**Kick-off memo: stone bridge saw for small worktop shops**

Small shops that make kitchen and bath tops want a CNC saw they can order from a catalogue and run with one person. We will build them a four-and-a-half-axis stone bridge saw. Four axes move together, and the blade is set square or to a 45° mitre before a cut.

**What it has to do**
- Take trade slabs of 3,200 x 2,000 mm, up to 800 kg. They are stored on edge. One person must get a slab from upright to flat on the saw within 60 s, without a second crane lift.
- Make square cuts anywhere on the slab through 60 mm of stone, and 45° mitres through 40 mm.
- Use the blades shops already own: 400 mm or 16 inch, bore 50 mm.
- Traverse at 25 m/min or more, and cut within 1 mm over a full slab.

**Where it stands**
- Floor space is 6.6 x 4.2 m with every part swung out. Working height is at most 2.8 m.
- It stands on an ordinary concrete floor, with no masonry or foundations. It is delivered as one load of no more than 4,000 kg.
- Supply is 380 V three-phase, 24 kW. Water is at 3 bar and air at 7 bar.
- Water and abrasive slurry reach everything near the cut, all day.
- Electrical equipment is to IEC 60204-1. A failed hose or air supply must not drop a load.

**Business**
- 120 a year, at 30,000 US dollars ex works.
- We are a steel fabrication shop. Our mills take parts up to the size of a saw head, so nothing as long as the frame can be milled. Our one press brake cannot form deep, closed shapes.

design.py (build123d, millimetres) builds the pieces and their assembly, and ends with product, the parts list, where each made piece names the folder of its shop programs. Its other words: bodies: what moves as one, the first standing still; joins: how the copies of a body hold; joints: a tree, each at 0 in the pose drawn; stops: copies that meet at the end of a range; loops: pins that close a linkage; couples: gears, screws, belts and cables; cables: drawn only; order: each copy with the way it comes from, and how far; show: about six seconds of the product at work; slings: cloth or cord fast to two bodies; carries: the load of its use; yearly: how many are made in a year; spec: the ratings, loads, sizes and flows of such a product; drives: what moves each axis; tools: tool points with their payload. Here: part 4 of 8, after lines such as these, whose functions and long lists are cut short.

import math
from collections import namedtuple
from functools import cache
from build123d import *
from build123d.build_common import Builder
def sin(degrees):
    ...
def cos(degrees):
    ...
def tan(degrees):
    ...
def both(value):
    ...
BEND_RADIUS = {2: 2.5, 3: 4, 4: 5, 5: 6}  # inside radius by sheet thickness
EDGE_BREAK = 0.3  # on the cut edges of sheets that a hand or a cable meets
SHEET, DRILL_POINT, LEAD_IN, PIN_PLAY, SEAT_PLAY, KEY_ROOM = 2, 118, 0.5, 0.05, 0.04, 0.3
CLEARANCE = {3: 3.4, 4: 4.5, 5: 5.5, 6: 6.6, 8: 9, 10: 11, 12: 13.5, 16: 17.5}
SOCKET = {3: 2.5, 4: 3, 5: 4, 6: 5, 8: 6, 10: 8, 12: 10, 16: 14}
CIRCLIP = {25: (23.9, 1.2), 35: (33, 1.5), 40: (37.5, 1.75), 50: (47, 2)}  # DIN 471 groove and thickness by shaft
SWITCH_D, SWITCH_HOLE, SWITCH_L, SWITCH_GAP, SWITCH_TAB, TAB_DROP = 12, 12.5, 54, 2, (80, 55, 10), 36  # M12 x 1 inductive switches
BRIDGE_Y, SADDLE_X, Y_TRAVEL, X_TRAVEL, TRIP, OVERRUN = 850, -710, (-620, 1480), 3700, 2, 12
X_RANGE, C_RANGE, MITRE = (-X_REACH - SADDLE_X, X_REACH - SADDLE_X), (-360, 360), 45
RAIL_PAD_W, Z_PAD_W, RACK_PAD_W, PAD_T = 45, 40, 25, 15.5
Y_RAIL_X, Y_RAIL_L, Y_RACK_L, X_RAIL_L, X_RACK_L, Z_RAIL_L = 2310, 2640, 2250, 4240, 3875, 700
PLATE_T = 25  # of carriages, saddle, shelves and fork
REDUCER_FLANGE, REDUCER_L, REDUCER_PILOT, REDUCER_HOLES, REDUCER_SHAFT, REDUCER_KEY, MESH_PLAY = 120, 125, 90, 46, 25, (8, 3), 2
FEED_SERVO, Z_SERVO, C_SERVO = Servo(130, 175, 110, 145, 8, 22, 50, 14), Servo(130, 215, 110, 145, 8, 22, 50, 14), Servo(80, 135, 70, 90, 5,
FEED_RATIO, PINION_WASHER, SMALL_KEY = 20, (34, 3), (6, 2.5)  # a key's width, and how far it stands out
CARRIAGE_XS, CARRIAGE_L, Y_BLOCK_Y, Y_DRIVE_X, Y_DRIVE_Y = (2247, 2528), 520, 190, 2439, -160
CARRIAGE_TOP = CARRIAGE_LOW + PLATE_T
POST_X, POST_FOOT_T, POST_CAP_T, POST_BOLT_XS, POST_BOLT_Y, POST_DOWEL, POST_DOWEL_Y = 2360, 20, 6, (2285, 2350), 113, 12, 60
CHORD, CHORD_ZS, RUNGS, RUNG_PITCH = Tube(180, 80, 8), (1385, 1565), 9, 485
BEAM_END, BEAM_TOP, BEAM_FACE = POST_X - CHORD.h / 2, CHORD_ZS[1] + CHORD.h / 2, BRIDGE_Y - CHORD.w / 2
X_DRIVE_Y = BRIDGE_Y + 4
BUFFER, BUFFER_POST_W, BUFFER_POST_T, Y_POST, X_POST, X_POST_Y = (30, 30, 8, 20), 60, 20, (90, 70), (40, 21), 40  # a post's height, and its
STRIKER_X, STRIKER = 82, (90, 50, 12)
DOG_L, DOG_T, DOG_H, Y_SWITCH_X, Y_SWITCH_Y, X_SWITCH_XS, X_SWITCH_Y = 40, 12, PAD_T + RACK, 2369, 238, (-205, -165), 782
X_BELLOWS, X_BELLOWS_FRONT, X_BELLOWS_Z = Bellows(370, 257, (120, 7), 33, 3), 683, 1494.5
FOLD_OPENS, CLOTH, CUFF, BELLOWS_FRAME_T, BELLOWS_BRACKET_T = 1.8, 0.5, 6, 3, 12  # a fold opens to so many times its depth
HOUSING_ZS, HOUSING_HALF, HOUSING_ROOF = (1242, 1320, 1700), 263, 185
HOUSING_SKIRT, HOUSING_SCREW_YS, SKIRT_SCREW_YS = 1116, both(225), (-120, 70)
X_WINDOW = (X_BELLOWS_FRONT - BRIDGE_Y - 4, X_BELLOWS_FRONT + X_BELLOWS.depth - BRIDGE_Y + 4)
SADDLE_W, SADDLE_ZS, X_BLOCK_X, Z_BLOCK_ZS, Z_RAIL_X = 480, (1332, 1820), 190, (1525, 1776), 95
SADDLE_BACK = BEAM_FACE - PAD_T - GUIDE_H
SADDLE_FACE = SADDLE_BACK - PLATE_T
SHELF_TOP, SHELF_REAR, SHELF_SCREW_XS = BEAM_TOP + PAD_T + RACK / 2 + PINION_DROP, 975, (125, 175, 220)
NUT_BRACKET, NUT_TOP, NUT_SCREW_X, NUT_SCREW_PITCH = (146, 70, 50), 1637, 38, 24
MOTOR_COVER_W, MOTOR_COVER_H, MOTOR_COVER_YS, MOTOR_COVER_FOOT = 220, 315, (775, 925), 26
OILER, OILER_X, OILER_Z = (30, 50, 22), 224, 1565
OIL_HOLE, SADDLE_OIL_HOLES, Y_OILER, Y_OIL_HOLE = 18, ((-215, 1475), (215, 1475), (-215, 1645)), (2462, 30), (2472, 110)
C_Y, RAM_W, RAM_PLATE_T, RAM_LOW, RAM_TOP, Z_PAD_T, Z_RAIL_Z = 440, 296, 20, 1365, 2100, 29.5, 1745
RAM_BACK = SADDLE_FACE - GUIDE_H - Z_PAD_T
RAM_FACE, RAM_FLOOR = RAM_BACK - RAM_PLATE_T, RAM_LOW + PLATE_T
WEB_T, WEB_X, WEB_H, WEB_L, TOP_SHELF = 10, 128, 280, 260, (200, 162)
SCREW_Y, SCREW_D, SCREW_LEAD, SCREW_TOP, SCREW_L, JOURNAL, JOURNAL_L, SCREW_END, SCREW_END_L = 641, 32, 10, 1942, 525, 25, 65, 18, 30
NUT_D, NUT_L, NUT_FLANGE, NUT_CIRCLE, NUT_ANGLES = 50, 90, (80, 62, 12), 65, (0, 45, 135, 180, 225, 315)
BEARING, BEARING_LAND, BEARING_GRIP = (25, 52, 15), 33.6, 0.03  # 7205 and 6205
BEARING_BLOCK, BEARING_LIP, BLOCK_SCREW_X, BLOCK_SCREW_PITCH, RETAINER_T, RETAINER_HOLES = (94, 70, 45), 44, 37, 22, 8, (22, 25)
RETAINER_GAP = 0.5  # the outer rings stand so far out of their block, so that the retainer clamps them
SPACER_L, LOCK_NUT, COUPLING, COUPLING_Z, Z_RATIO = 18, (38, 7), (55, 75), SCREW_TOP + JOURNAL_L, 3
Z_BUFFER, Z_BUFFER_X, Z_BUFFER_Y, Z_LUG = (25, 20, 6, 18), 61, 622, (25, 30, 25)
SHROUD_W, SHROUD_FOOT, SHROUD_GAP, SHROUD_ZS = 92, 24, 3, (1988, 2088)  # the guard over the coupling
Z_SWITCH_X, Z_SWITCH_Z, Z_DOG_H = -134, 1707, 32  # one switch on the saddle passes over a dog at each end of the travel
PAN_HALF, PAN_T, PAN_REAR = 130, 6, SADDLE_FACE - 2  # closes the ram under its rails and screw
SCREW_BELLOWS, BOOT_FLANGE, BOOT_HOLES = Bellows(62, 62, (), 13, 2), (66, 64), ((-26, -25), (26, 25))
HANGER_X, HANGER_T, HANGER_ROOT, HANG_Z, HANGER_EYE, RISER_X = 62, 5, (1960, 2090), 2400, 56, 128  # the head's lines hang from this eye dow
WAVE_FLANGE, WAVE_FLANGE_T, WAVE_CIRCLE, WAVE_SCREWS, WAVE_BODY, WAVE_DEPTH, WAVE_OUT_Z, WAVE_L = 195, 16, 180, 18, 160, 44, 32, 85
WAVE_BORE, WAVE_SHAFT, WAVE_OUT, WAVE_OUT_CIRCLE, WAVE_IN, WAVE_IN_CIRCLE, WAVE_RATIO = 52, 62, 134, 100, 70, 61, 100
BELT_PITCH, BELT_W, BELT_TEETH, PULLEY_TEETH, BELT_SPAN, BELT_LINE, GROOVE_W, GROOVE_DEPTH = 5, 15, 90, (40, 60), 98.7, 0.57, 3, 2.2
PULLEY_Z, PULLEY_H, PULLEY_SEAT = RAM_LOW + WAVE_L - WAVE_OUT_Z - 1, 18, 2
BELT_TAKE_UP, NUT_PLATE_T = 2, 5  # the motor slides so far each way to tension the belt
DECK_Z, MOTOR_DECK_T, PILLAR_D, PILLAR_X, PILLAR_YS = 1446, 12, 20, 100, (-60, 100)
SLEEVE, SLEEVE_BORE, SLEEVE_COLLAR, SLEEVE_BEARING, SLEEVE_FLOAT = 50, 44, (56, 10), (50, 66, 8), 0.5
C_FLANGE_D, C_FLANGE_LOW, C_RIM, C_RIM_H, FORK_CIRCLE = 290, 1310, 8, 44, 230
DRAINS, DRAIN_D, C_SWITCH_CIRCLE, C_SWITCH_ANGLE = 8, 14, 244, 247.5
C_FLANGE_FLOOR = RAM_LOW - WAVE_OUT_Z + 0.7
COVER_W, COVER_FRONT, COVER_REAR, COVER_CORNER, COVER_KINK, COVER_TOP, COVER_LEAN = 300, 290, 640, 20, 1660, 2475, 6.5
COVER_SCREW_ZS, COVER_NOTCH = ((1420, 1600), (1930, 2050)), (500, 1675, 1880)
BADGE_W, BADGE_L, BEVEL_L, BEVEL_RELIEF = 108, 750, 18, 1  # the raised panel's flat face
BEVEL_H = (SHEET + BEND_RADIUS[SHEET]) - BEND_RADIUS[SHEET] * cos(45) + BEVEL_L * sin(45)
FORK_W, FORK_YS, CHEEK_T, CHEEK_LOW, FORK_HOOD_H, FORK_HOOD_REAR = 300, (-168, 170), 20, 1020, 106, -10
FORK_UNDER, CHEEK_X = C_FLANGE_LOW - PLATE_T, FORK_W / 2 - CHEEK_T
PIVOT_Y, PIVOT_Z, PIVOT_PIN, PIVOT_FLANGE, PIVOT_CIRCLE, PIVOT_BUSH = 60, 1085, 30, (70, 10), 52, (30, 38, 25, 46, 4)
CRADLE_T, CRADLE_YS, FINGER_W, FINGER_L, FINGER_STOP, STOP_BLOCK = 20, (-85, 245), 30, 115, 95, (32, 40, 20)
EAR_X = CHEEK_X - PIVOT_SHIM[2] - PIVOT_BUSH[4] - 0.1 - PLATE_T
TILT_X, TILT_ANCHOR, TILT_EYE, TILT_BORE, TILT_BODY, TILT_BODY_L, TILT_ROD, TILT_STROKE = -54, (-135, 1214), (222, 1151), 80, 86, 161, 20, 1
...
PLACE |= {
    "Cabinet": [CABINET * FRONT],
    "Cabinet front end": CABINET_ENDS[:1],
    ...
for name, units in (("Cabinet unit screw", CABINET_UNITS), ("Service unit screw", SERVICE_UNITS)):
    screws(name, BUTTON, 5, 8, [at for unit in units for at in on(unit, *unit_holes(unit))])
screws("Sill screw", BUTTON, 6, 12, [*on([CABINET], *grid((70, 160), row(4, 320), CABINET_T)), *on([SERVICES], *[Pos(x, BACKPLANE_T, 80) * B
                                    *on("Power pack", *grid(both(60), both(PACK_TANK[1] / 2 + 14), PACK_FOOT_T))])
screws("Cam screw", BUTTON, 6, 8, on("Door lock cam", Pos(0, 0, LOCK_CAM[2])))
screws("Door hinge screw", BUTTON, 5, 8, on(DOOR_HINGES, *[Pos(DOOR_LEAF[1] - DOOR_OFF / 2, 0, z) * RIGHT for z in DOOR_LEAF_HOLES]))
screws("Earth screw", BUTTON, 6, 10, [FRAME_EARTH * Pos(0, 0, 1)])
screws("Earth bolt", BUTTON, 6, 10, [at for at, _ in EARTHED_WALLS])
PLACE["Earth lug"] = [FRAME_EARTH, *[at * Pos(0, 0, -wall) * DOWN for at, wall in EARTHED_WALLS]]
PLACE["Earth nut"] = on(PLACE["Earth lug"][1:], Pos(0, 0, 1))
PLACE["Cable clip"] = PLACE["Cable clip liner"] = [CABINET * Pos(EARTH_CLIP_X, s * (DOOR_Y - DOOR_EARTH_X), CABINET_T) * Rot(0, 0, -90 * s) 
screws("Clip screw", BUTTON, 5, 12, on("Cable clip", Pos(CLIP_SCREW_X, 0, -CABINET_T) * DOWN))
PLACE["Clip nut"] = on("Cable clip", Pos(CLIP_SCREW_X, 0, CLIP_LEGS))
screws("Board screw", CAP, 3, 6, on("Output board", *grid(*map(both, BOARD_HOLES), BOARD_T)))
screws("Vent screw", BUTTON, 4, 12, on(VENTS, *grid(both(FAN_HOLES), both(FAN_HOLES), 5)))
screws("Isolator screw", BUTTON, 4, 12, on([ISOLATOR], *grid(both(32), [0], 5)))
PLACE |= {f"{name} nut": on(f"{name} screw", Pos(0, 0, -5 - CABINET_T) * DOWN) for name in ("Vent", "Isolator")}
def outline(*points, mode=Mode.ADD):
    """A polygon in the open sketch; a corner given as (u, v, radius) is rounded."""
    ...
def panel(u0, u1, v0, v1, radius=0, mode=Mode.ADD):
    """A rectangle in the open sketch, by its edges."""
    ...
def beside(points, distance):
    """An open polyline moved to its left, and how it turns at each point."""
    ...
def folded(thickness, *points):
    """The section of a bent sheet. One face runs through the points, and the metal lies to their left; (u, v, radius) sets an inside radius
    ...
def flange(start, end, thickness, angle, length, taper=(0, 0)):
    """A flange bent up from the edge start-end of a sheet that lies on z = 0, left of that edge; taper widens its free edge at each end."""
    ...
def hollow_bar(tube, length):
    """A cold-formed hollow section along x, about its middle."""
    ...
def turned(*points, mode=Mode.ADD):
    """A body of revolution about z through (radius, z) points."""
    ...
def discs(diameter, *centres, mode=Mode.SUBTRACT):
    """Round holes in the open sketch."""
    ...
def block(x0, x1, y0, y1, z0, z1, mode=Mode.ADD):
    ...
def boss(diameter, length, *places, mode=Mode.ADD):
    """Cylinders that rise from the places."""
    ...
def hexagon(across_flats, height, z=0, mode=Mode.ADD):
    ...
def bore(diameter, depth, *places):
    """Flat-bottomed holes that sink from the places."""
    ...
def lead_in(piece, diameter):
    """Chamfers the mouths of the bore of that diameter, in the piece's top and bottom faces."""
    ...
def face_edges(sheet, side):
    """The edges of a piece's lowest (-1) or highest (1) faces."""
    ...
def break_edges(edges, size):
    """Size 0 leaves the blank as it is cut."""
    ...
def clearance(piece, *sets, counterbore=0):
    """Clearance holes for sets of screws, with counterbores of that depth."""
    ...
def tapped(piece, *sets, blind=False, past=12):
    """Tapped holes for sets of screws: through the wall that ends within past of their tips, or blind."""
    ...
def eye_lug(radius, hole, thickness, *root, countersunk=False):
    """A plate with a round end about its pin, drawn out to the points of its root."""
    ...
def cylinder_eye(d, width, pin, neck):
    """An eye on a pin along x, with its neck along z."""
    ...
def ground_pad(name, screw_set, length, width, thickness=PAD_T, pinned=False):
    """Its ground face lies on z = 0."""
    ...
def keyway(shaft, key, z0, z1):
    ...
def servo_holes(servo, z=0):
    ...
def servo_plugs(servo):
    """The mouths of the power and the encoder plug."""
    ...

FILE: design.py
@cache
def make_servo_case(servo):
    half, notch = servo.flange / 2, servo.circle / 2 * cos(45) - 0.95 * servo.screw
    with BuildPart() as case:
        with BuildSketch():
            RectangleRounded(servo.flange, servo.flange, servo.screw)
            discs(CLEARANCE[servo.screw], *servo_holes(servo))
        extrude(amount=servo.flange_t)
        with BuildSketch():
            Rectangle(servo.flange, 2 * notch)
            Rectangle(2 * notch, servo.flange)
        extrude(amount=servo.length - 32)
        turned((0, -3), (servo.pilot / 2 - 0.6, -3), (servo.pilot / 2 - 0.02, -2.4), (servo.pilot / 2 - 0.02, 0), (0.8 * half, 0), (0.8 * half, servo.length - 4),
               (0.8 * half - 4, servo.length), (0, servo.length))
        for plug, d in zip(servo_plugs(servo), (28, 20)):
            boss(d, half + 26, plug * DOWN)
        turned((0, -3), (servo.shaft / 2 + 0.1, -3), (servo.shaft / 2 + 0.1, 19.8), (0.5 * half + 0.5, 19.8), (0.5 * half + 0.5, servo.length - 49.8), (0, servo.length - 49.8), mode=Mode.SUBTRACT)
    return case.part


@cache
def make_servo_shaft(servo):
    with BuildPart() as shaft:
        turned((0, -servo.shaft_l), (servo.shaft / 2 - 1, -servo.shaft_l), (servo.shaft / 2, 1 - servo.shaft_l), (servo.shaft / 2, 20), (servo.flange / 4, 20),
               (servo.flange / 4, servo.length - 50), (0, servo.length - 50))
        block(0, servo.shaft / 2 + SMALL_KEY[1], *both(SMALL_KEY[0] / 2), 3 - servo.shaft_l, -12)
    return shaft.part


@cache
def make_buffer(d, height, stud, stud_l):
    with BuildPart() as rubber:
        turned((0, 2), (d / 2, 2), (d / 2, height, 2), (0, height))
    return rubber.part


@cache
def make_buffer_stud(d, height, stud, stud_l):
    with BuildPart() as plate:
        turned((0, -stud_l), (stud / 2 - 1, -stud_l), (stud / 2, 1 - stud_l), (stud / 2, 0), (d / 2, 0), (d / 2, 2), (0, 2))
    return plate.part


def buffer_post(height, line):
    """z = 0 is the face that the buffer sits on."""
    with BuildPart() as post:
        with BuildSketch():
            outline((-BUFFER_POST_W / 2, -line), (BUFFER_POST_W / 2, -line), (BUFFER_POST_W / 2, height - line, 6), (-BUFFER_POST_W / 2, height - line, 6))
            discs(BUFFER[2], (0, 0))
        extrude(amount=-BUFFER_POST_T)
    return post.part


@cache
def make_y_buffer_post():
    return buffer_post(*Y_POST)


@cache
def make_x_buffer_post():
    return buffer_post(*X_POST)


# ================================================================== bridge
def reducer_seat(x, y, across):
    """Room for a reducer's pilot, and slots across the rack that set the mesh."""
    discs(REDUCER_PILOT + 2 * MESH_PLAY, (x, y))
    with Locations(*on([Pos(x, y)], *grid(both(REDUCER_HOLES), both(REDUCER_HOLES)))):
        SlotCenterToCenter(2 * MESH_PLAY, CLEARANCE[10], rotation=across, mode=Mode.SUBTRACT)


@cache
def make_carriage_plate():
    with BuildPart() as plate:
        with BuildSketch():
            panel(CARRIAGE_XS[0] - Y_RAIL_X, CARRIAGE_XS[1] - Y_RAIL_X, *both(CARRIAGE_L / 2), 2)
            reducer_seat(Y_DRIVE_X - Y_RAIL_X, Y_DRIVE_Y, 0)
            discs(POST_DOWEL - 0.02, *grid([POST_BOLT_XS[0] - Y_RAIL_X], both(POST_DOWEL_Y)))
            discs(SWITCH_D, *grid([Y_SWITCH_X - Y_RAIL_X], both(Y_SWITCH_Y)))
            discs(OIL_HOLE / 2, (Y_OIL_HOLE[0] - Y_RAIL_X, Y_OIL_HOLE[1]))
        extrude(amount=PLATE_T / 2, both=True)
        clearance("Carriage plate", "Y block screw")
        tapped("Carriage plate", "Post bolt", "Chain shoe screw", "Oiler screw", past=PLATE_T)
        tapped("Carriage plate", "Housing screw", "Skirt screw", "Bellows screw", blind=True)
    return plate.part


@cache
def make_post_foot():
    inner, waist, outer, end = POST_BOLT_XS[0] - POST_X - 22, POST_BOLT_XS[1] - POST_X + 22, CHORD.h / 2 + 10, POST_BOLT_Y + 22
    with BuildPart() as foot:
        with BuildSketch():
            half = [(inner, end, 8), (waist, end, 8), (waist, CHORD.w / 2 + 4, 4), (outer, CHORD.w / 2 + 4, 8)]
            outline(*half, *[(u, -v, r) for u, v, r in half[::-1]])
            discs(POST_DOWEL + 0.02, *grid([POST_BOLT_XS[0] - POST_X], both(POST_DOWEL_Y)))
        extrude(amount=POST_FOOT_T / 2, both=True)
        clearance("Post foot", "Post bolt")
    return foot.part


@cache
def make_end_post():
    with BuildPart() as post:
        hollow_bar(CHORD, BEAM_TOP - CARRIAGE_TOP - POST_FOOT_T)
    return post.part


@cache
def make_post_cap():
    with BuildPart() as cap:
        with BuildSketch():
            RectangleRounded(CHORD.h - CHORD.wall, CHORD.w - CHORD.wall, CHORD.wall)
        extrude(amount=POST_CAP_T)
    return cap.part


@cache
def make_chord():
    with BuildPart() as chord:
        hollow_bar(CHORD, 2 * BEAM_END)
    return chord.part


@cache
def make_rung():
    with BuildPart() as rung:
        hollow_bar(CHORD, CHORD_ZS[1] - CHORD_ZS[0] - CHORD.h)
    return rung.part


@cache
def make_switch_dog(height=DOG_H):
    with BuildPart() as dog:
        block(*both(DOG_L / 2), *both(DOG_T / 2), -height, 0)
    return dog.part


def make_bellows_bracket():
    half = X_BELLOWS.holes[0] + 15
    with BuildPart() as bracket:
        with BuildSketch():
            outline((-half, -5, 6), (half, -5, 6), (half - 25, BEAM_FACE - X_BELLOWS_FRONT), (25 - half, BEAM_FACE - X_BELLOWS_FRONT))
        extrude(amount=BELLOWS_BRACKET_T / 2, both=True)
        tapped("Bellows bracket", "Bellows screw")
    return bracket.part


def housing_profile(corner=()):
    """From the rear foot over the roof to the front foot, above the carriage plate."""
    foot, knee, roof = (z - CARRIAGE_TOP for z in HOUSING_ZS)
    rear = [(HOUSING_HALF, foot), (HOUSING_HALF, knee, *corner), (HOUSING_ROOF, roof, *corner)]
    return rear + [(-u, *rest) for u, *rest in rear[::-1]]


@cache
def make_housing():
    with BuildPart() as housing:
        with BuildSketch():
            folded(SHEET, *housing_profile())
        extrude(amount=(CARRIAGE_XS[1] - CARRIAGE_XS[0]) / 2, both=True)
    return housing.part


def housing_side(low):
    foot = HOUSING_ZS[0] - CARRIAGE_TOP
    outline(*housing_profile([BEND_RADIUS[SHEET] + SHEET]), (-CARRIAGE_L / 2, foot), (-CARRIAGE_L / 2, low, 4), (CARRIAGE_L / 2, low, 4), (CARRIAGE_L / 2, foot))


@cache
def make_housing_inner_side(edge=EDGE_BREAK):
    """Open below, to be lowered over the beam; the window passes the cables."""
    with BuildPart() as side:
        with BuildSketch():
            housing_side(HOUSING_SKIRT - CARRIAGE_TOP)
            panel(*X_WINDOW, -100, X_BELLOWS_Z + X_BELLOWS.width / 2 + 4 - CARRIAGE_TOP, 5, Mode.SUBTRACT)
            panel(0, X_CHAIN_Y - BRIDGE_Y + CHAIN_W / 2, *[X_CHAIN_Z - CARRIAGE_TOP + v for v in both(CHAIN_H / 2)], 8, Mode.SUBTRACT)
        extrude(amount=SHEET / 2, both=True)
        break_edges(face_edges(side, -1) + face_edges(side, 1), edge)
        clearance("Housing inner side", "Housing screw")
    return side.part


def make_housing_left_side(edge=EDGE_BREAK):
    with BuildPart() as side:
        with BuildSketch():
            housing_side(-PLATE_T)
        extrude(amount=SHEET / 2, both=True)
        break_edges(face_edges(side, -1), edge)
        clearance("Housing left side", "Housing screw")
    return side.part


def make_housing_right_side(edge=EDGE_BREAK):
    """Notched for the chain's shoe and its cables."""
    with BuildPart() as side:
        with BuildSketch():
            housing_side(-PLATE_T)
            panel(X_CHAIN_Y - BRIDGE_Y - CHAIN_W / 2 - 5, HOUSING_HALF + 20, -100, HOUSING_ZS[0] - CARRIAGE_TOP, 6, Mode.SUBTRACT)
        extrude(amount=SHEET / 2, both=True)
        break_edges(face_edges(side, 1), edge)
        clearance("Housing right side", "Housing screw")
    return side.part


@cache
def make_housing_skirt():
    with BuildPart() as skirt:
        with BuildSketch():
            panel(X_WINDOW[0] + 1, X_WINDOW[1] - 1, HOUSING_SKIRT - CARRIAGE_TOP, X_BELLOWS_Z - X_BELLOWS.width / 2 - 4 - CARRIAGE_TOP, 4)
        extrude(amount=SHEET / 2, both=True)
        clearance("Housing skirt", "Skirt screw")
    return skirt.part


def folds(kind, opened):
    return math.ceil((opened - 2 * CUFF) / (FOLD_OPENS * kind.fold))


@cache
def make_bellows(kind, length, stretch):
    """Pleated round three sides, along z, with a cuff and a steel frame at each end; y = 0 is the closed side."""
    def rib(z, outer, inner):
        a, b = kind.width / 2 - outer, kind.width / 2 - inner
        corners = [(-a, kind.depth), (-a, outer), (a, outer), (a, kind.depth), (b, kind.depth), (b, inner), (-b, inner), (-b, kind.depth)]
        return Wire.make_polygon([(u, v, z) for u, v in corners])

    pleats = 2 * folds(kind, length + stretch)
    stations = [(1, kind.fold), *((CUFF + (length - 2 * CUFF) * k / pleats, kind.fold * (1 - k % 2)) for k in range(pleats + 1)), (length - 1, kind.fold)]
    with BuildPart() as bellows:
        add(Solid.make_loft([rib(z, inset, inset + CLOTH) for z, inset in stations], ruled=True))
        for z in (0, length - BELLOWS_FRAME_T):
            with BuildSketch(Plane.XY.offset(z)):
                add(Face(rib(0, 0, kind.fold + CLOTH)))
                discs(CLEARANCE[5], *grid(both(kind.holes[0]), kind.holes[1:]))
            extrude(amount=BELLOWS_FRAME_T, dir=(0, 0, 1))
    return bellows.part


# ================================================================== saddle
def make_saddle_plate():
    with BuildPart() as plate:
        with BuildSketch():
            panel(*both(SADDLE_W / 2), 0, SADDLE_ZS[1] - SADDLE_ZS[0], 4)
            discs(SWITCH_D, (Z_SWITCH_X, Z_SWITCH_Z - SADDLE_ZS[0]))
            discs(OIL_HOLE, *[(x, z - SADDLE_ZS[0]) for x, z in SADDLE_OIL_HOLES])
        extrude(amount=PLATE_T)
        clearance("Saddle plate", "X block screw", "Z block screw", "Shelf screw", "Nut bracket screw")
        tapped("Saddle plate", "Oiler screw", "Bellows screw", blind=True)
    return plate.part


def make_drive_shelf():
    with BuildPart() as shelf:
        with BuildSketch():
            outline((-SADDLE_W / 2, 0), (SADDLE_W / 2, 0), (SADDLE_W / 2, SHELF_REAR - SADDLE_BACK, 6), (-SADDLE_W / 2, SHELF_REAR - SADDLE_BACK, 6))
            reducer_seat(0, X_DRIVE_Y - SADDLE_BACK, 90)
            discs(SWITCH_D, *grid(X_SWITCH_XS, [X_SWITCH_Y - SADDLE_BACK]))
        extrude(amount=PLATE_T)
        tapped("Drive shelf", "Shelf screw", "Motor cover screw", "Mast screw", blind=True)
    return shelf.part


@cache
def make_striker():
    width, height, thickness = STRIKER
    with BuildPart() as striker:
        with BuildSketch():
            outline((-width / 2, 0), (-width / 2, -height, 6), (width / 2, -height, 6), (width / 2, 0))
        extrude(amount=thickness / 2, both=True)
    return striker.part


@cache
def make_motor_cover():
    """One of two halves, which are welded along the top: the hood is too deep for the brake in one piece"""
    half = MOTOR_COVER_W / 2
    with BuildPart() as cover:
        with BuildSketch():
            folded(SHEET, (half + MOTOR_COVER_FOOT, SHEET), (half, SHEET), (half, MOTOR_COVER_H), (0, MOTOR_COVER_H))
        extrude(amount=(MOTOR_COVER_YS[1] - MOTOR_COVER_YS[0]) / 2, both=True)
        clearance("Motor cover", "Motor cover screw")
    return cover.part


def make_motor_cover_front():
    with BuildPart() as front:
        with BuildSketch():
            panel(*both(MOTOR_COVER_W / 2), 1, MOTOR_COVER_H, BEND_RADIUS[SHEET] + SHEET)
        extrude(amount=SHEET)
    return front.part


def make_nut_bracket():
    width, depth, height = NUT_BRACKET
    with BuildPart() as bracket:
        block(*both(width / 2), SADDLE_FACE - SCREW_Y - depth, SADDLE_FACE - SCREW_Y, -height, 0)
        bore(NUT_D + SEAT_PLAY, height, UP)
        lead_in(bracket, NUT_D + SEAT_PLAY)
        tapped("Nut bracket", "Nut screw", "Nut bracket screw", "Screw bellows screw", blind=True)
    return bracket.part


def make_ball_nut():
    across, flats, thickness = NUT_FLANGE
    with BuildPart() as nut:
        with BuildSketch():
            Circle(across / 2)
            Rectangle(across, flats, mode=Mode.INTERSECT)
        extrude(amount=thickness)
        turned((0, 0), (NUT_D / 2, 0), (NUT_D / 2, thickness - NUT_L + 0.8), (NUT_D / 2 - 0.8, thickness - NUT_L), (0, thickness - NUT_L))
        bore(SCREW_D + 0.4, NUT_L, Pos(0, 0, thickness))
        clearance("Ball nut", "Nut screw")
    return nut.part


def oiler_ports():
    return [Pos(x, s * OILER[1] / 2, OILER[2] - 5) * Rot(-90 * s, 0, 0) for s in SIDES for x in row(3, OILER[0] / 3)]


@cache
def make_oil_distributor():
    width, height, depth = OILER
    with BuildPart() as oiler:
        block(*both(width / 2), *both(height / 2), 0, depth)
        boss(8, 14, *oiler_ports())
        clearance("Oil distributor", "Oiler screw")
    return oiler.part


# ================================================================== ram
def make_ram_plate():
    with BuildPart() as plate:
        with BuildSketch():
            outline((-RAM_W / 2, 0), (RAM_W / 2, 0), (RAM_W / 2, RAM_TOP - RAM_FLOOR, 6), (-RAM_W / 2, RAM_TOP - RAM_FLOOR, 6))
        extrude(amount=RAM_PLATE_T)
        clearance("Ram plate", "Thrust block screw")
        clearance("Ram plate", "Foot block screw", counterbore=11)
        tapped("Ram plate", "Ram cover screw", blind=True)
        tapped("Ram plate", "Chain plate screw", "Coupling guard screw", past=RAM_PLATE_T)
    return plate.part


def make_ram_floor():
    half, front, cut = RAM_W / 2 - 1, COVER_FRONT - C_Y + 4, COVER_CORNER
    with BuildPart() as floor:
        with BuildSketch():
            outline((-half, RAM_BACK - C_Y), (-half, front + cut, 5), (cut - half, front, 5), (half - cut, front, 5), (half, front + cut, 5), (half, RAM_BACK - C_Y))
            discs(WAVE_BODY + SEAT_PLAY, (0, 0))
            discs(SWITCH_D, *ring(C_SWITCH_CIRCLE, 1, 0, C_SWITCH_ANGLE))
        extrude(amount=PLATE_T)
        lead_in(floor, WAVE_BODY + SEAT_PLAY)
        tapped("Ram floor", "Wave flange screw", "Deck screw", past=PLATE_T)
    return floor.part


@cache
def make_ram_web():
    with BuildPart() as web:
        with BuildSketch():
            outline((0, 12), (0, WEB_H), (-20, WEB_H, 5), (-WEB_L, 20, 5), (-WEB_L, 0), (-12, 0))
        extrude(amount=WEB_T / 2, both=True)
    return web.part


def make_ram_shelf():
    with BuildPart() as shelf:
        with BuildSketch():
            RectangleRounded(*TOP_SHELF, 20)
            discs(REDUCER_PILOT + SEAT_PLAY, (0, 0))
        extrude(amount=PLATE_T)
        lead_in(shelf, REDUCER_PILOT + SEAT_PLAY)
        clearance("Ram shelf", "Z reducer screw")
    return shelf.part


@cache
def make_z_rail_pad():
    return ground_pad("Z rail pad", "Z rail screw", Z_RAIL_L, Z_PAD_W, Z_PAD_T)


@cache
def make_z_buffer_lug():
    width, depth, thickness = Z_LUG
    root = RAM_BACK - Z_BUFFER_Y
    with BuildPart() as lug:
        block(*both(width / 2), root, root + depth, *both(thickness / 2))
        bore(Z_BUFFER[2], thickness, Pos(0, 0, thickness / 2))
    return lug.part


def make_ram_pan():
    """Keeps the spray off the feet of rails and screw, and carries the rails' bellows."""
    depth = PAN_REAR - RAM_BACK
    with BuildPart() as pan:
        with BuildSketch():
            panel(*both(PAN_HALF), -15, depth, 4)
        extrude(amount=PAN_T)
        tapped("Ram pan", "Z bellows screw")
    return pan.part


def make_screw_bellows():
    """Round, from the foot block to the ball nut, and on as a plain sleeve to the nut's bracket."""
    kind, length, stretch, _ = Z_COVERS["Screw bellows"]
    pleats, r, sleeve = 2 * folds(kind, length + stretch), kind.width / 2, NUT_D / 2 + 1
    line = [(r - kind.fold, 1), *((r - kind.fold * (1 - k % 2), CUFF + (length - 2 * CUFF) * k / pleats) for k in range(pleats + 1)), (sleeve, length - 2), (sleeve, BOOT_L - 1)]
    with BuildPart() as bellows:
        turned(*line, *[(u - CLOTH, z) for u, z in line[::-1]])
        for z, inside in ((0, r - kind.fold - CLOTH), (BOOT_L - BELLOWS_FRAME_T, sleeve - CLOTH)):
            with BuildSketch(Plane.XY.offset(z)):
                RectangleRounded(*BOOT_FLANGE, 4)
                Circle(inside, mode=Mode.SUBTRACT)
                discs(CLEARANCE[4], *BOOT_HOLES)
            extrude(amount=BELLOWS_FRAME_T)
    return bellows.part


def make_cable_hanger():
    """About the ram's face, at the height of its eye."""
    (low, high), eye, half = (z - HANG_Z for z in HANGER_ROOT), C_Y - RAM_FACE, HANGER_EYE / 2 + 16
    with BuildPart() as hanger:
        with BuildSketch():
            outline((0, low), (0, high), (-45, high, 8), (eye + half, -half, 20), (eye + half, half, 30), (eye - half, half, 30), (eye - half, -half, 20), (-95, low, 20))
            discs(HANGER_EYE, (eye, 0))
        extrude(amount=HANGER_T)
    return hanger.part


def make_coupling_guard():
    half, top = SHROUD_W / 2, SCREW_Y - RAM_BACK + COUPLING[0] / 2 + SHROUD_GAP + SHEET
    with BuildPart() as guard:
        with BuildSketch():
            folded(SHEET, (half + SHROUD_FOOT, SHEET), (half, SHEET), (half, top), (-half, top), (-half, SHEET), (-half - SHROUD_FOOT, SHEET))
        extrude(amount=SHROUD_ZS[1] - SHROUD_ZS[0])
        clearance("Coupling guard", "Coupling guard screw")
    return guard.part


def make_ball_screw():
    """z = 0 is the shoulder under the thrust bearings."""
    r, j, (groove, clip), foot = SCREW_D / 2, JOURNAL / 2, CIRCLIP[JOURNAL], -SCREW_L - BEARING[2]
    with BuildPart() as screw:
        turned((0, foot - 5), (j - LEAD_IN, foot - 5), (j, foot - 5 + LEAD_IN), (j, foot - clip - 0.1), (groove / 2, foot - clip - 0.1), (groove / 2, foot), (j, foot), (j, -SCREW_L),
               (r - 1, -SCREW_L), (r, 1 - SCREW_L), (r, -1), (r - 1, 0), (j, 0), (j, JOURNAL_L), (SCREW_END / 2, JOURNAL_L), (SCREW_END / 2, JOURNAL_L + SCREW_END_L - LEAD_IN),
               (SCREW_END / 2 - LEAD_IN, JOURNAL_L + SCREW_END_L), (0, JOURNAL_L + SCREW_END_L))
        block(0, SCREW_END / 2 + SMALL_KEY[1], *both(SMALL_KEY[0] / 2), JOURNAL_L + 3, JOURNAL_L + SCREW_END_L - 3)
    return screw.part


def make_thrust_block():
    width, depth, height = BEARING_BLOCK
    with BuildPart() as housing:
        block(*both(width / 2), RAM_BACK - SCREW_Y, RAM_BACK - SCREW_Y + depth, -height, 0)
        bore(BEARING_LIP, height, UP)
        bore(BEARING[1], 2 * BEARING[2] - RETAINER_GAP, UP)
        lead_in(housing, BEARING[1])
        tapped("Thrust block", "Thrust block screw", "Retainer screw", blind=True)
    return housing.part


def make_bearing_retainer():
    with BuildPart() as retainer:
        with BuildSketch():
            RectangleRounded(2 * RETAINER_HOLES[0] + 22, 2 * RETAINER_HOLES[1] + 17, 6)
            discs(BEARING_LIP, (0, 0))
        extrude(amount=RETAINER_T)
        clearance("Bearing retainer", "Retainer screw")
    return retainer.part


def make_bearing_spacer():
    inside, outside = JOURNAL / 2 + 0.05, 16.5
    with BuildPart() as spacer:
        turned((inside + LEAD_IN, 0), (outside, 0), (outside, SPACER_L), (inside + LEAD_IN, SPACER_L), (inside, SPACER_L - LEAD_IN), (inside, LEAD_IN))
    return spacer.part


def make_screw_lock_nut():
    with BuildPart() as nut:
        with BuildSketch():
            Circle(LOCK_NUT[0] / 2)
            Circle(JOURNAL / 2, mode=Mode.SUBTRACT)
            with PolarLocations(LOCK_NUT[0] / 2, 4):
                Rectangle(4, 5, mode=Mode.SUBTRACT)
        extrude(amount=LOCK_NUT[1])
    return nut.part


def make_foot_block():
    half, root = BEARING_BLOCK[0] / 2, RAM_BACK - SCREW_Y
    with BuildPart() as housing:
        with BuildSketch():
            outline((-half, root), (half, root), (half, -root, 25), (-half, -root, 25))
            discs(BEARING[1] - BEARING_GRIP, (0, 0))
        extrude(amount=PLATE_T / 2, both=True)
        lead_in(housing, BEARING[1] - BEARING_GRIP)
        tapped("Foot block", "Foot block screw", "Screw bellows screw", blind=True)
    return housing.part


def coupling_taps():
    return [Pos(0, COUPLING[0] / 2, z) * BACK for z in (12, COUPLING[1] - 12)]


def make_coupling():
    r, length, hub = COUPLING[0] / 2, COUPLING[1], SCREW_END_L
    with BuildPart() as coupling:
        turned((SCREW_END / 2, 0), (r, 0), (r, hub), (r - 3, hub), (r - 3, length - hub), (r, length - hub), (r, length), (REDUCER_SHAFT / 2, length),
               (REDUCER_SHAFT / 2, length - hub), (SCREW_END / 2, length - hub))
        keyway(SCREW_END, SMALL_KEY, 0, hub)
        keyway(REDUCER_SHAFT, REDUCER_KEY, length - hub, length)
        bore(6, r, *coupling_taps())
    return coupling.part


def make_wave_reducer():
    with BuildPart() as case:
        r, top = WAVE_BODY / 2, WAVE_OUT_Z - 1
        turned((WAVE_SHAFT / 2 + 0.45, -WAVE_DEPTH), (r - 0.8, -WAVE_DEPTH), (r, 0.8 - WAVE_DEPTH), (r, 0), (WAVE_FLANGE / 2, 0), (WAVE_FLANGE / 2, WAVE_FLANGE_T), (r, WAVE_FLANGE_T),
               (r, top - 0.8), (r - 0.8, top), (WAVE_OUT / 2 + 0.45, top), (WAVE_OUT / 2 + 0.45, 2), (WAVE_SHAFT / 2 + 0.45, 2))
        clearance("Wave reducer", "Wave flange screw")
    return case.part


def make_wave_reducer_output():
    with BuildPart() as disc:
        turned((WAVE_SHAFT / 2 + 0.45, 2.3), (WAVE_OUT / 2, 2.3), (WAVE_OUT / 2, WAVE_OUT_Z - LEAD_IN), (WAVE_OUT / 2 - LEAD_IN, WAVE_OUT_Z), (WAVE_SHAFT / 2 + 0.45, WAVE_OUT_Z))
        bore(8, 12, *ring(WAVE_OUT_CIRCLE, 12, WAVE_OUT_Z))
    return disc.part


def make_wave_reducer_input():
    low = WAVE_OUT_Z + 1 - WAVE_L
    with BuildPart() as shaft:
        turned((WAVE_BORE / 2, low), (WAVE_IN / 2, low), (WAVE_IN / 2, -WAVE_DEPTH - 0.4), (WAVE_SHAFT / 2, -WAVE_DEPTH - 0.4), (WAVE_SHAFT / 2, low + WAVE_L), (WAVE_BORE / 2, low + WAVE_L))
        boss(4, 4.5, *ring(WAVE_IN_CIRCLE, 6, low), mode=Mode.SUBTRACT)
    return shaft.part


def pulley_radius(teeth):
    return teeth * BELT_PITCH / (2 * math.pi) - BELT_LINE


def belt_grooves(teeth, z, height):
    with BuildSketch(Plane.XY.offset(z)) as grooves:
        with PolarLocations(pulley_radius(teeth) - GROOVE_DEPTH + GROOVE_W, teeth):
            SlotOverall(2 * GROOVE_W, GROOVE_W)
    extrude(grooves.sketch, amount=height, mode=Mode.SUBTRACT)


def make_large_pulley():
    """z = 0 seats on the reducer's input end, which centres it."""
    r, inside, top = pulley_radius(PULLEY_TEETH[1]), WAVE_BORE / 2 + 0.5, PULLEY_H - PULLEY_SEAT
    with BuildPart() as pulley:
        turned((inside, 0), (WAVE_IN / 2 + 0.02, 0), (WAVE_IN / 2 + 0.02, LEAD_IN - PULLEY_SEAT), (WAVE_IN / 2 + 0.02 + LEAD_IN, -PULLEY_SEAT), (r, -PULLEY_SEAT), (r, top), (inside, top))
        belt_grooves(PULLEY_TEETH[1], -PULLEY_SEAT, PULLEY_H)
        clearance("Large pulley", "Pulley screw")
    return pulley.part

def make_small_pulley():
    r, face = pulley_radius(PULLEY_TEETH[0]), BELT_W / 2 + 1
    with BuildPart() as pulley:
        turned((C_SERVO.shaft / 2, -face - 1.5), (35, -face - 1.5), (35, -face), (r, -face), (r, face), (35, face), (35, face + 1.5),
               (20, face + 1.5), (20, face + 9.5), (C_SERVO.shaft / 2, face + 9.5))
        belt_grooves(PULLEY_TEETH[0], -face, 2 * face)
        keyway(C_SERVO.shaft, SMALL_KEY, -20, 20)
        bore(5, 12, Pos(0, 20, face + 5.5) * BACK)
    return pulley.part


def make_toothed_belt():
    """Drawn by its back and cords, which lie on the pulleys' tips."""
    small, large = map(pulley_radius, PULLEY_TEETH)
    slope = math.degrees(math.asin((large - small) / BELT_SPAN))
    with BuildPart() as belt:
        with BuildSketch():
            for grown, mode in ((BELT_LINE + 1.2, Mode.ADD), (0, Mode.SUBTRACT)):
                a, b = ((centre - (r + grown) * sin(slope), (r + grown) * cos(slope)) for centre, r in ((0, small), (BELT_SPAN, large)))
                with BuildLine():
                    Line(a, b)
                    ThreePointArc(b, (BELT_SPAN + large + grown, 0), (b[0], -b[1]))
                    Line((b[0], -b[1]), (a[0], -a[1]))
                    ThreePointArc((a[0], -a[1]), (-small - grown, 0), a)
                make_face(mode=mode)
        extrude(amount=BELT_W / 2, both=True)
    return belt.part


@cache
def make_deck_pillar():
    with BuildPart() as pillar:
        turned((CLEARANCE[8] / 2, 0), (PILLAR_D / 2, 0), (PILLAR_D / 2, DECK_Z - RAM_FLOOR), (CLEARANCE[8] / 2, DECK_Z - RAM_FLOOR))
    return pillar.part


def make_motor_deck():
    with BuildPart() as deck:
        with BuildSketch():
            outline((-PILLAR_X - 14, PILLAR_YS[0] - 14, 14), (PILLAR_X + 14, PILLAR_YS[0] - 14, 14), (PILLAR_X + 14, PILLAR_YS[1] + 14, 14), (50, RAM_FACE - C_Y - 3, 10),
                    (-50, RAM_FACE - C_Y - 3, 10), (-PILLAR_X - 14, PILLAR_YS[1] + 14, 14))
            discs(SLEEVE_BEARING[1] - 2, (0, 0))
            for width, places in ((C_SERVO.pilot + 0.6, [UP]), (CLEARANCE[C_SERVO.screw], ring(C_SERVO.circle, 4, 0, 45))):
                with Locations(*on([Pos(0, BELT_SPAN)], *places)):
                    SlotCenterToCenter(2 * BELT_TAKE_UP, width, rotation=90, mode=Mode.SUBTRACT)
        extrude(amount=MOTOR_DECK_T)
        bore(SLEEVE_BEARING[1] - BEARING_GRIP, SLEEVE_BEARING[2], Pos(0, 0, MOTOR_DECK_T))
        lead_in(deck, SLEEVE_BEARING[1] - BEARING_GRIP)
        clearance("Motor deck", "Deck screw")
    return deck.part


def make_motor_nut_plate():
    with BuildPart() as plate:
        with BuildSketch():
            RectangleRounded(C_SERVO.flange, C_SERVO.flange, 6)
            discs(48, (0, 0))
        extrude(amount=NUT_PLATE_T)
        tapped("Motor nut plate", "C servo screw")
    return plate.part


def make_cable_sleeve():
    (collar, collar_h), r, inside, top = SLEEVE_COLLAR, SLEEVE / 2, SLEEVE_BORE / 2, DECK_Z + MOTOR_DECK_T + 8 - C_FLANGE_LOW
    with BuildPart() as sleeve:
        turned((inside + 1, -collar_h), (collar / 2 - 1, -collar_h), (collar / 2 - 0.02, 1 - collar_h), (collar / 2 - 0.02, 0), (r + 0.03, 0), (r + 0.03, 21),
               (r - 0.01, 22), (r - 0.01, top - 1), (r - 1, top), (inside + 1, top), (inside, top - 1), (inside, 1 - collar_h))
        groove, thickness = CIRCLIP[SLEEVE]
        for z in (z - C_FLANGE_LOW for z in SLEEVE_CLIP_ZS):
            turned((groove / 2, z), (r, z), (r, z + thickness + 0.15), (groove / 2, z + thickness + 0.15), mode=Mode.SUBTRACT)
    return sleeve.part


def make_c_flange():
    """Its rim rises round the reducer as a splash labyrinth, and is drilled at the floor so that nothing stands in it."""
    r, seat = C_FLANGE_D / 2, RAM_LOW - WAVE_OUT_Z - C_FLANGE_LOW
    with BuildPart() as dish:
        turned((SLEEVE / 2 + LEAD_IN, 0), (r - 1, 0), (r, 1), (r, C_RIM_H - 1), (r - 1, C_RIM_H), (r - C_RIM, C_RIM_H), (r - C_RIM, seat + 0.7), (WAVE_OUT / 2 + 0.02, seat + 0.7),
               (WAVE_OUT / 2 + 0.02, seat), (WAVE_SHAFT / 2 + 2, seat), (WAVE_SHAFT / 2 + 2, seat - 2), (SLEEVE / 2, seat - 2), (SLEEVE / 2, LEAD_IN))
        clearance("C flange", "Wave output screw", counterbore=seat - 14)
        tapped("C flange", "Fork screw")
        tapped("C flange", "C flag screw", blind=True)
        bore(DRAIN_D, C_RIM + 1, *[Rot(0, 0, 360 * (k + 0.5) / DRAINS) * Pos(r, 0, C_FLANGE_FLOOR - C_FLANGE_LOW + DRAIN_D / 2 + 0.1) * RIGHT for k in range(DRAINS)])
    return dish.part


def cover_section():
    half = COVER_W / 2
    folded(SHEET, (-half, 400), (-half, COVER_CORNER), (COVER_CORNER - half, 0), (half - COVER_CORNER, 0), (half, COVER_CORNER), (half, 400))


COVER_MITRE, COVER_EDGE = Plane.XY.rotated((-COVER_LEAN / 2, 0, 0)), Plane.XZ.offset(COVER_FRONT - COVER_REAR)


def make_lower_ram_cover():
    """The origin is the middle of the kink in the cover's front."""
    with BuildPart() as cover:
        with BuildSketch(Plane.XY.offset(RAM_LOW - COVER_KINK)):
            cover_section()
        extrude(amount=COVER_KINK - RAM_LOW + 10)
        split(bisect_by=COVER_MITRE, keep=Keep.BOTTOM)
        split(bisect_by=COVER_EDGE)
        clearance("Lower ram cover", "Ram cover screw")
    return cover.part


def make_upper_ram_cover():
    with BuildPart() as cover:
        with BuildSketch(Plane.XY.rotated((-COVER_LEAN, 0, 0)).offset(-10)):
            cover_section()
        extrude(amount=COVER_TOP - COVER_KINK + 80)
        split(bisect_by=COVER_MITRE)
        split(bisect_by=Plane.XY.offset(COVER_TOP - SHEET - COVER_KINK), keep=Keep.BOTTOM)
        split(bisect_by=COVER_EDGE)
        with BuildSketch(Plane.YZ):  # the Z chain's plate and cables pass here
            panel(COVER_NOTCH[0] - COVER_FRONT, COVER_REAR, COVER_NOTCH[1] - COVER_KINK, COVER_NOTCH[2] - COVER_KINK, 12)
        extrude(amount=COVER_W, mode=Mode.SUBTRACT)
        clearance("Upper ram cover", "Ram cover screw")
    return cover.part


def make_ram_cover_lid():
    half, rear = COVER_W / 2, COVER_REAR - COVER_FRONT - (COVER_TOP - SHEET - COVER_KINK) * tan(COVER_LEAN)
    with BuildPart() as lid:
        with BuildSketch():
            outline((-half, rear, 2), (-half, COVER_CORNER, 4), (COVER_CORNER - half, 0, 4), (half - COVER_CORNER, 0, 4), (half, COVER_CORNER, 4), (half, rear, 2))
        extrude(amount=SHEET)
    return lid.part


def bevels(points, closed=False):
    """Mitred 45 degree flanges along a counter-clockwise run of a sheet's edges."""
    run = [points[-1], *points, *points[:2]] if closed else points
    tapers = [0.95 * BEVEL_L * cos(45) * tan(turn / 2) for turn in beside(run, 0)[1]]
    for k in range(closed, len(run) - 1 - closed):
        start, end = Vector(run[k]), Vector(run[k + 1])
        relief = (end - start).normalized() * BEVEL_RELIEF
        flange(start + relief, end - relief, SHEET, 45, BEVEL_L, [taper + BEVEL_RELIEF for taper in tapers[k:k + 2]])


def make_raised_panel():
    corners = [(-BADGE_W / 2, -BADGE_L / 2), (BADGE_W / 2, -BADGE_L / 2), (BADGE_W / 2, BADGE_L / 2), (-BADGE_W / 2, BADGE_L / 2)]
    with BuildPart() as raised:
        with BuildSketch():
            outline(*corners)
        extrude(amount=SHEET)
        bevels(corners, closed=True)
    return raised.part


# ================================================================== fork and cradle
def make_fork_top():
    with BuildPart() as top:
        with BuildSketch():
            panel(*both(FORK_W / 2 - 1), *FORK_YS, 4)  # 2 narrower than the cheeks, to go into the vise
            discs(SLEEVE_COLLAR[0], (0, 0))
        extrude(amount=PLATE_T)
        lead_in(top, SLEEVE_COLLAR[0])
        clearance("Fork top", "Fork screw", counterbore=11)
    return top.part


def switch_taps():
    return [Pos(-FINGER_STOP * sin(angle), FINGER_STOP * cos(angle), CHEEK_T) for angle in (0, MITRE)]


@cache
def make_cheek():
    """About the pivot. The guard swings past its front; the large hole lets a key reach the tilt cylinder's pin."""
    front, rear, top, low = FORK_YS[0] + 4 - PIVOT_Y, FORK_YS[1] - 4 - PIVOT_Y, FORK_UNDER - PIVOT_Z, CHEEK_LOW - PIVOT_Z
    with BuildPart() as cheek:
        with BuildSketch():
            outline((front, top), (front, 112, 10), (-135, 85, 20), (-135, low, 50), (rear, low, 30), (rear, top))
            discs(PIVOT_PIN, (0, 0))
            discs(24, (TILT_ANCHOR[0] - PIVOT_Y, TILT_ANCHOR[1] - PIVOT_Z))
        extrude(amount=CHEEK_T)
        lead_in(cheek, PIVOT_PIN)
        bore(SWITCH_D, CHEEK_T, *switch_taps())
        tapped("Cheek", "Pivot screw", "Fork hood screw")
    return cheek.part


@cache
def make_anchor_lug():
    top = FORK_UNDER - TILT_ANCHOR[1]
    return eye_lug(20, TILT_LUG_BORE, TILT_LUG_T, (25, top), (-25, top), countersunk=True)


@cache
def make_stop_block():
    width, height, thickness = STOP_BLOCK
    root = CHEEK_X - EAR_X - PLATE_T / 2
    with BuildPart() as stop:
        with BuildSketch():
            outline((root, -height / 2), (root, height / 2), (root - width, height / 2, 6), (root - width, -height / 2, 6))
        extrude(amount=thickness)
        tapped("Stop block", "Stop screw")
    return stop.part


def make_fork_hood():
    half, front = FORK_W / 2 + SHEET, FORK_YS[0] - SHEET
    with BuildPart() as hood:
        with BuildSketch():
            folded(SHEET, (-half, FORK_HOOD_REAR), (-half, front), (half, front), (half, FORK_HOOD_REAR))
        extrude(amount=FORK_HOOD_H)
        clearance("Fork hood", "Fork hood screw")
    return hood.part


@cache
def make_pivot_pin():
    (across, thickness), r, length = PIVOT_FLANGE, (PIVOT_PIN - PIN_PLAY) / 2, FORK_W / 2 - EAR_X
    with BuildPart() as pin:
        turned((0, -length), (r - 1, -length), (r, 2 - length), (r, 0), (across / 2, 0), (across / 2, thickness - 1), (across / 2 - 1, thickness), (0, thickness))
        clearance("Pivot pin", "Pivot screw")
    return pin.part


def make_cradle_plate():
    with BuildPart() as plate:
        with BuildSketch():
            panel(*both(EAR_X), *CRADLE_YS, 10)
        extrude(amount=CRADLE_T)
        clearance("Cradle plate", "Saw motor screw")
    return plate.part


@cache
def make_cradle_ear():
    """Its finger swings between the two stop screws and past the two switches."""
    foot, half = CRADLE_LOW + CRADLE_T - PIVOT_Z, FINGER_W / 2
    with BuildPart() as ear:
        with BuildSketch():
            outline((-48, foot - CRADLE_T), (48, foot - CRADLE_T), (42, 15, 20), (half, 58, 20), (half, FINGER_L, 5), (-half, FINGER_L, 5), (-half, 58, 20), (-42, 15, 20))
            discs(PIVOT_BUSH[1], (0, 0))
        extrude(amount=PLATE_T)
        lead_in(ear, PIVOT_BUSH[1])
    return ear.part


@cache
def make_tilt_lever():
    """Its foot stands behind the saw motor's rear screw."""
    foot = CRADLE_LOW + CRADLE_T - TILT_EYE[1]
    return eye_lug(20, TILT_LUG_BORE, TILT_LUG_T, (-18, foot), (20, foot), countersunk=True)


def tilt_ports():
    """The mouths of the two pilot-operated check valves, which lock the piston when the air fails."""
    return [Rot(0, 0, 45) * Pos(TILT_BODY / 2 + TILT_CHECK[1], 0, z) * RIGHT for z in (60, 20 + TILT_BODY_L)]


def make_tilt_barrel():
    neck = 35
    with BuildPart() as barrel:
        boss(TILT_BODY, TILT_BODY_L, Pos(0, 0, neck))
        cylinder_eye(30, TILT_EYE_W, TILT_PIN + 0.05, neck)
        boss(TILT_CHECK[0], TILT_CHECK[1] + 2, *on(tilt_ports(), DOWN))
        bore(TILT_ROD + 0.1, 20, Pos(0, 0, neck + TILT_BODY_L))
        bore(TILT_BORE, TILT_BODY_L - 32, Pos(0, 0, neck + TILT_BODY_L - 16))
        bore(6, 12, *tilt_ports())
    return barrel.part


def make_tilt_rod():
    tail = 51 - TILT_CLOSED
    with BuildPart() as rod:
        turned((0, tail), (TILT_BORE / 2 - 0.05, tail), (TILT_BORE / 2 - 0.05, tail + 16), (TILT_ROD / 2, tail + 16), (TILT_ROD / 2, -40), (0, -40))
        cylinder_eye(30, TILT_EYE_W, TILT_PIN + 0.05, -40)
    return rod.part


@cache
def make_shoulder_screw():
    top = TILT_PIN_L + 8
    with BuildPart() as screw:
        turned((0, -16), (4.1, -16), (5, -15), (5, -3), (4, -3), (4, 0), (TILT_PIN / 2, 0), (TILT_PIN / 2, TILT_PIN_L), (9, TILT_PIN_L), (9, top - 0.7), (8.3, top), (0, top))
        hexagon(6, 5, top - 5, Mode.SUBTRACT)
    return screw.part


# ================================================================== saw motor, blade and guard
SAW_GLAND = Pos(SAW_D / 2 + 15, 62, -330) * BACK
SPINDLE_END = BLADE_SEAT + BLADE_T + OUTER_FLANGE_T + SPINDLE_NUT[1] + 3


def saw_feet():
    return [Pos(x, SAW_FEET, SAW_FACE - y) * BACK for x in both(SAW_BOLT_X) for y in SAW_BOLT_YS]


def make_saw_motor():
    r, cowl = SAW_D / 2, 110 - SAW_L
    with BuildPart() as motor:
        turned((0, 0), (r - 12, 0), (r - 4, -10), (r - 4, -28), (r - 14, -28), (r - 14, cowl), (r, cowl), (r, -SAW_L, 28), (0, -SAW_L))
        with BuildSketch(Plane.XY.offset(cowl)):
            with PolarLocations(r - 8, 28):
                Rectangle(16, 4)
        extrude(amount=-cowl - 34)
        for x in both(SAW_BOLT_X):
            block(x - 16, x + 16, 40, SAW_FEET, SAW_FACE - SAW_BOLT_YS[1] - 25, SAW_FACE - SAW_BOLT_YS[0] + 25)
        block(r - 25, r + 38, -45, 45, -375, -285)  # terminal box
        boss(30, 20, SAW_GLAND * DOWN)
        with BuildSketch(Plane.XY.offset(-SAW_L)):  # fan grille
            with GridLocations(16, 16, 6, 6):
                Rectangle(11, 11)
        extrude(amount=3, mode=Mode.SUBTRACT)
        turned((0, 0), (25.3, 0), (25.3, -59.7), (55.5, -59.7), (55.5, -300.3), (20.2, -300.3), (20.2, cowl - 0.3), (0, cowl - 0.3), mode=Mode.SUBTRACT)
        bore(12, 26, *saw_feet())
        bore(8, 18, *ring(SAW_CIRCLE, 4, 0, 45))
    return motor.part


def make_saw_shaft():
    neck = BLADE_SEAT + BLADE_T + OUTER_FLANGE_T - 3
    with BuildPart() as shaft:
        turned((0, 110 - SAW_L), (20, 110 - SAW_L), (20, -300), (55, -300), (55, -60), (25, -60), (25, SPINDLE_SHOULDER), (SPINDLE / 2 - 0.01, SPINDLE_SHOULDER), (SPINDLE / 2 - 0.01, neck - 1),
               (SPINDLE / 2 - 1, neck), (SPINDLE_THREAD / 2, neck), (SPINDLE_THREAD / 2, SPINDLE_END - 1.2), (SPINDLE_THREAD / 2 - 1.2, SPINDLE_END), (0, SPINDLE_END))
        block(0, SPINDLE / 2 + SPINDLE_KEY[1], *both(SPINDLE_KEY[0] / 2 - 0.02), SPINDLE_SHOULDER + 2, BLADE_SEAT + 4)
        with BuildSketch(Plane.XY.offset(SPINDLE_END)):  # a key holds the shaft while the nut is undone
            RegularPolygon(SOCKET[16] / 2, 6, major_radius=False)
        extrude(amount=-14, mode=Mode.SUBTRACT)
    return shaft.part


def make_inner_flange():
    """z = 0 bears on the blade, which its spigot centres; the hub's step throws water off the motor's seal."""
    r, inside, spigot, back = BLADE_FLANGE_D / 2, SPINDLE / 2, BLADE_BORE / 2 - 0.02, SPINDLE_SHOULDER - BLADE_SEAT
    with BuildPart() as disc:
        turned((inside + LEAD_IN, back), (36, back), (38, back + 6), (r, -8), (r, -1), (r - 1, 0), (spigot, 0), (spigot, 5), (spigot - 1, 6), (inside, 6), (inside, back + LEAD_IN))
        keyway(SPINDLE, SPINDLE_KEY, back, 6)
    return disc.part


def make_outer_flange():
    r, inside, room = BLADE_FLANGE_D / 2, SPINDLE / 2 + 0.02, BLADE_BORE / 2 + 1
    with BuildPart() as disc:
        turned((r - 1, 0), (r, 1), (r, 8), (34, OUTER_FLANGE_T), (inside, OUTER_FLANGE_T), (inside, 5 + LEAD_IN), (inside + LEAD_IN, 5), (room, 5), (room, 1), (r - 20, 1), (r - 19, 0))
    return disc.part


def make_blade():
    with BuildPart() as blade:
        with BuildSketch():
            Circle(BLADE_D / 2)
            Circle(BLADE_BORE / 2, mode=Mode.SUBTRACT)
        extrude(amount=BLADE_T)
        with BuildSketch(Plane.XY.offset(-0.4)):  # diamond segments
            Circle(BLADE_D / 2)
            Circle(BLADE_D / 2 - 12, mode=Mode.SUBTRACT)
        extrude(amount=BLADE_T + 0.8)
        with BuildSketch(Plane.XY.offset(-1)):
            with PolarLocations(BLADE_D / 2, BLADE_SEGMENTS):
                SlotOverall(48, 3.5)
        extrude(amount=BLADE_T + 2, mode=Mode.SUBTRACT)
    return blade.part


def make_blade_nut():
    with BuildPart() as nut:
        hexagon(*SPINDLE_NUT)
        bore(SPINDLE_THREAD, SPINDLE_NUT[1], Pos(0, 0, SPINDLE_NUT[1]))
    return nut.part


def guard_line(inset):
    """Up the right side, over the top and down the left side of the guard."""
    left, right = GUARD_XS
    return beside([(right, GUARD_LOW), (right, GUARD_CUT[1]), (GUARD_CUT[0], GUARD_TOP), (GUARD_SLOPE_X, GUARD_TOP), (left, 0), (left, GUARD_LOW)], inset)[0]

def make_guard_plate():
    left, right = GUARD_XS
    with BuildPart() as plate:
        with BuildSketch():
            outline((right, GUARD_LOW, 4), (right, GUARD_TOP, 6), (GUARD_SLOPE_X, GUARD_TOP, 8), (left, 0, 8), (left, GUARD_LOW, 4))
            discs(60, (0, 0))
            discs(28, (JET_X, JET_Z))
            discs(GUARD_PIN[0] - 0.02, *GUARD_PINS)
            discs(GUARD_KNOB_HOLE, *[(SPINDLE_FACE.inverse() * at).position for at in PLACE["Star knob"]])
        extrude(amount=GUARD_T)
        clearance("Guard plate", "Guard screw", "Manifold screw", "Laser holder screw")
    return plate.part


def make_guard_rim():
    with BuildPart() as rim:
        with BuildSketch():
            folded(SHEET, *guard_line(GUARD_MARGIN))
        extrude(amount=SAW_FACE - GUARD_T - GUARD_FACE - BEVEL_H)
    return rim.part


def make_guard_face():
    """Seen from the inside."""
    reach = (SHEET + BEND_RADIUS[SHEET]) * sin(45) + BEVEL_L * cos(45)
    edges = [(-u, v) for u, v in guard_line(GUARD_MARGIN + reach)[::-1]]
    with BuildPart() as face:
        with BuildSketch():
            outline(*edges)
            panel(-32, 32, 2 * GUARD_LOW, 30, 30, Mode.SUBTRACT)
        extrude(amount=SHEET)
        bevels(edges)
        clearance("Guard face", "Nut cap screw")
    return face.part


@cache
def make_guard_lug():
    with BuildPart() as lug:
        with BuildSketch():
            RectangleRounded(GUARD_LUG[0], GUARD_LUG[0], 3)
            discs(8, (0, 0))
        extrude(amount=GUARD_LUG[1])
    return lug.part


def nut_cap_outline(inset=0, low=NUT_CAP_ZS[0], mode=Mode.ADD):
    half, top = NUT_CAP_W / 2 - inset, NUT_CAP_ZS[1] - inset
    outline((-half, low, 4), (half, low, 4), (half, top, half - 3), (-half, top, half - 3), mode=mode)


def make_nut_cap_rim():
    with BuildPart() as rim:
        with BuildSketch():
            nut_cap_outline()
            nut_cap_outline(NUT_CAP_RIM, 2 * NUT_CAP_ZS[0], Mode.SUBTRACT)
        extrude(amount=NUT_CAP_T)
        tapped("Nut cap rim", "Nut cap screw")
    return rim.part
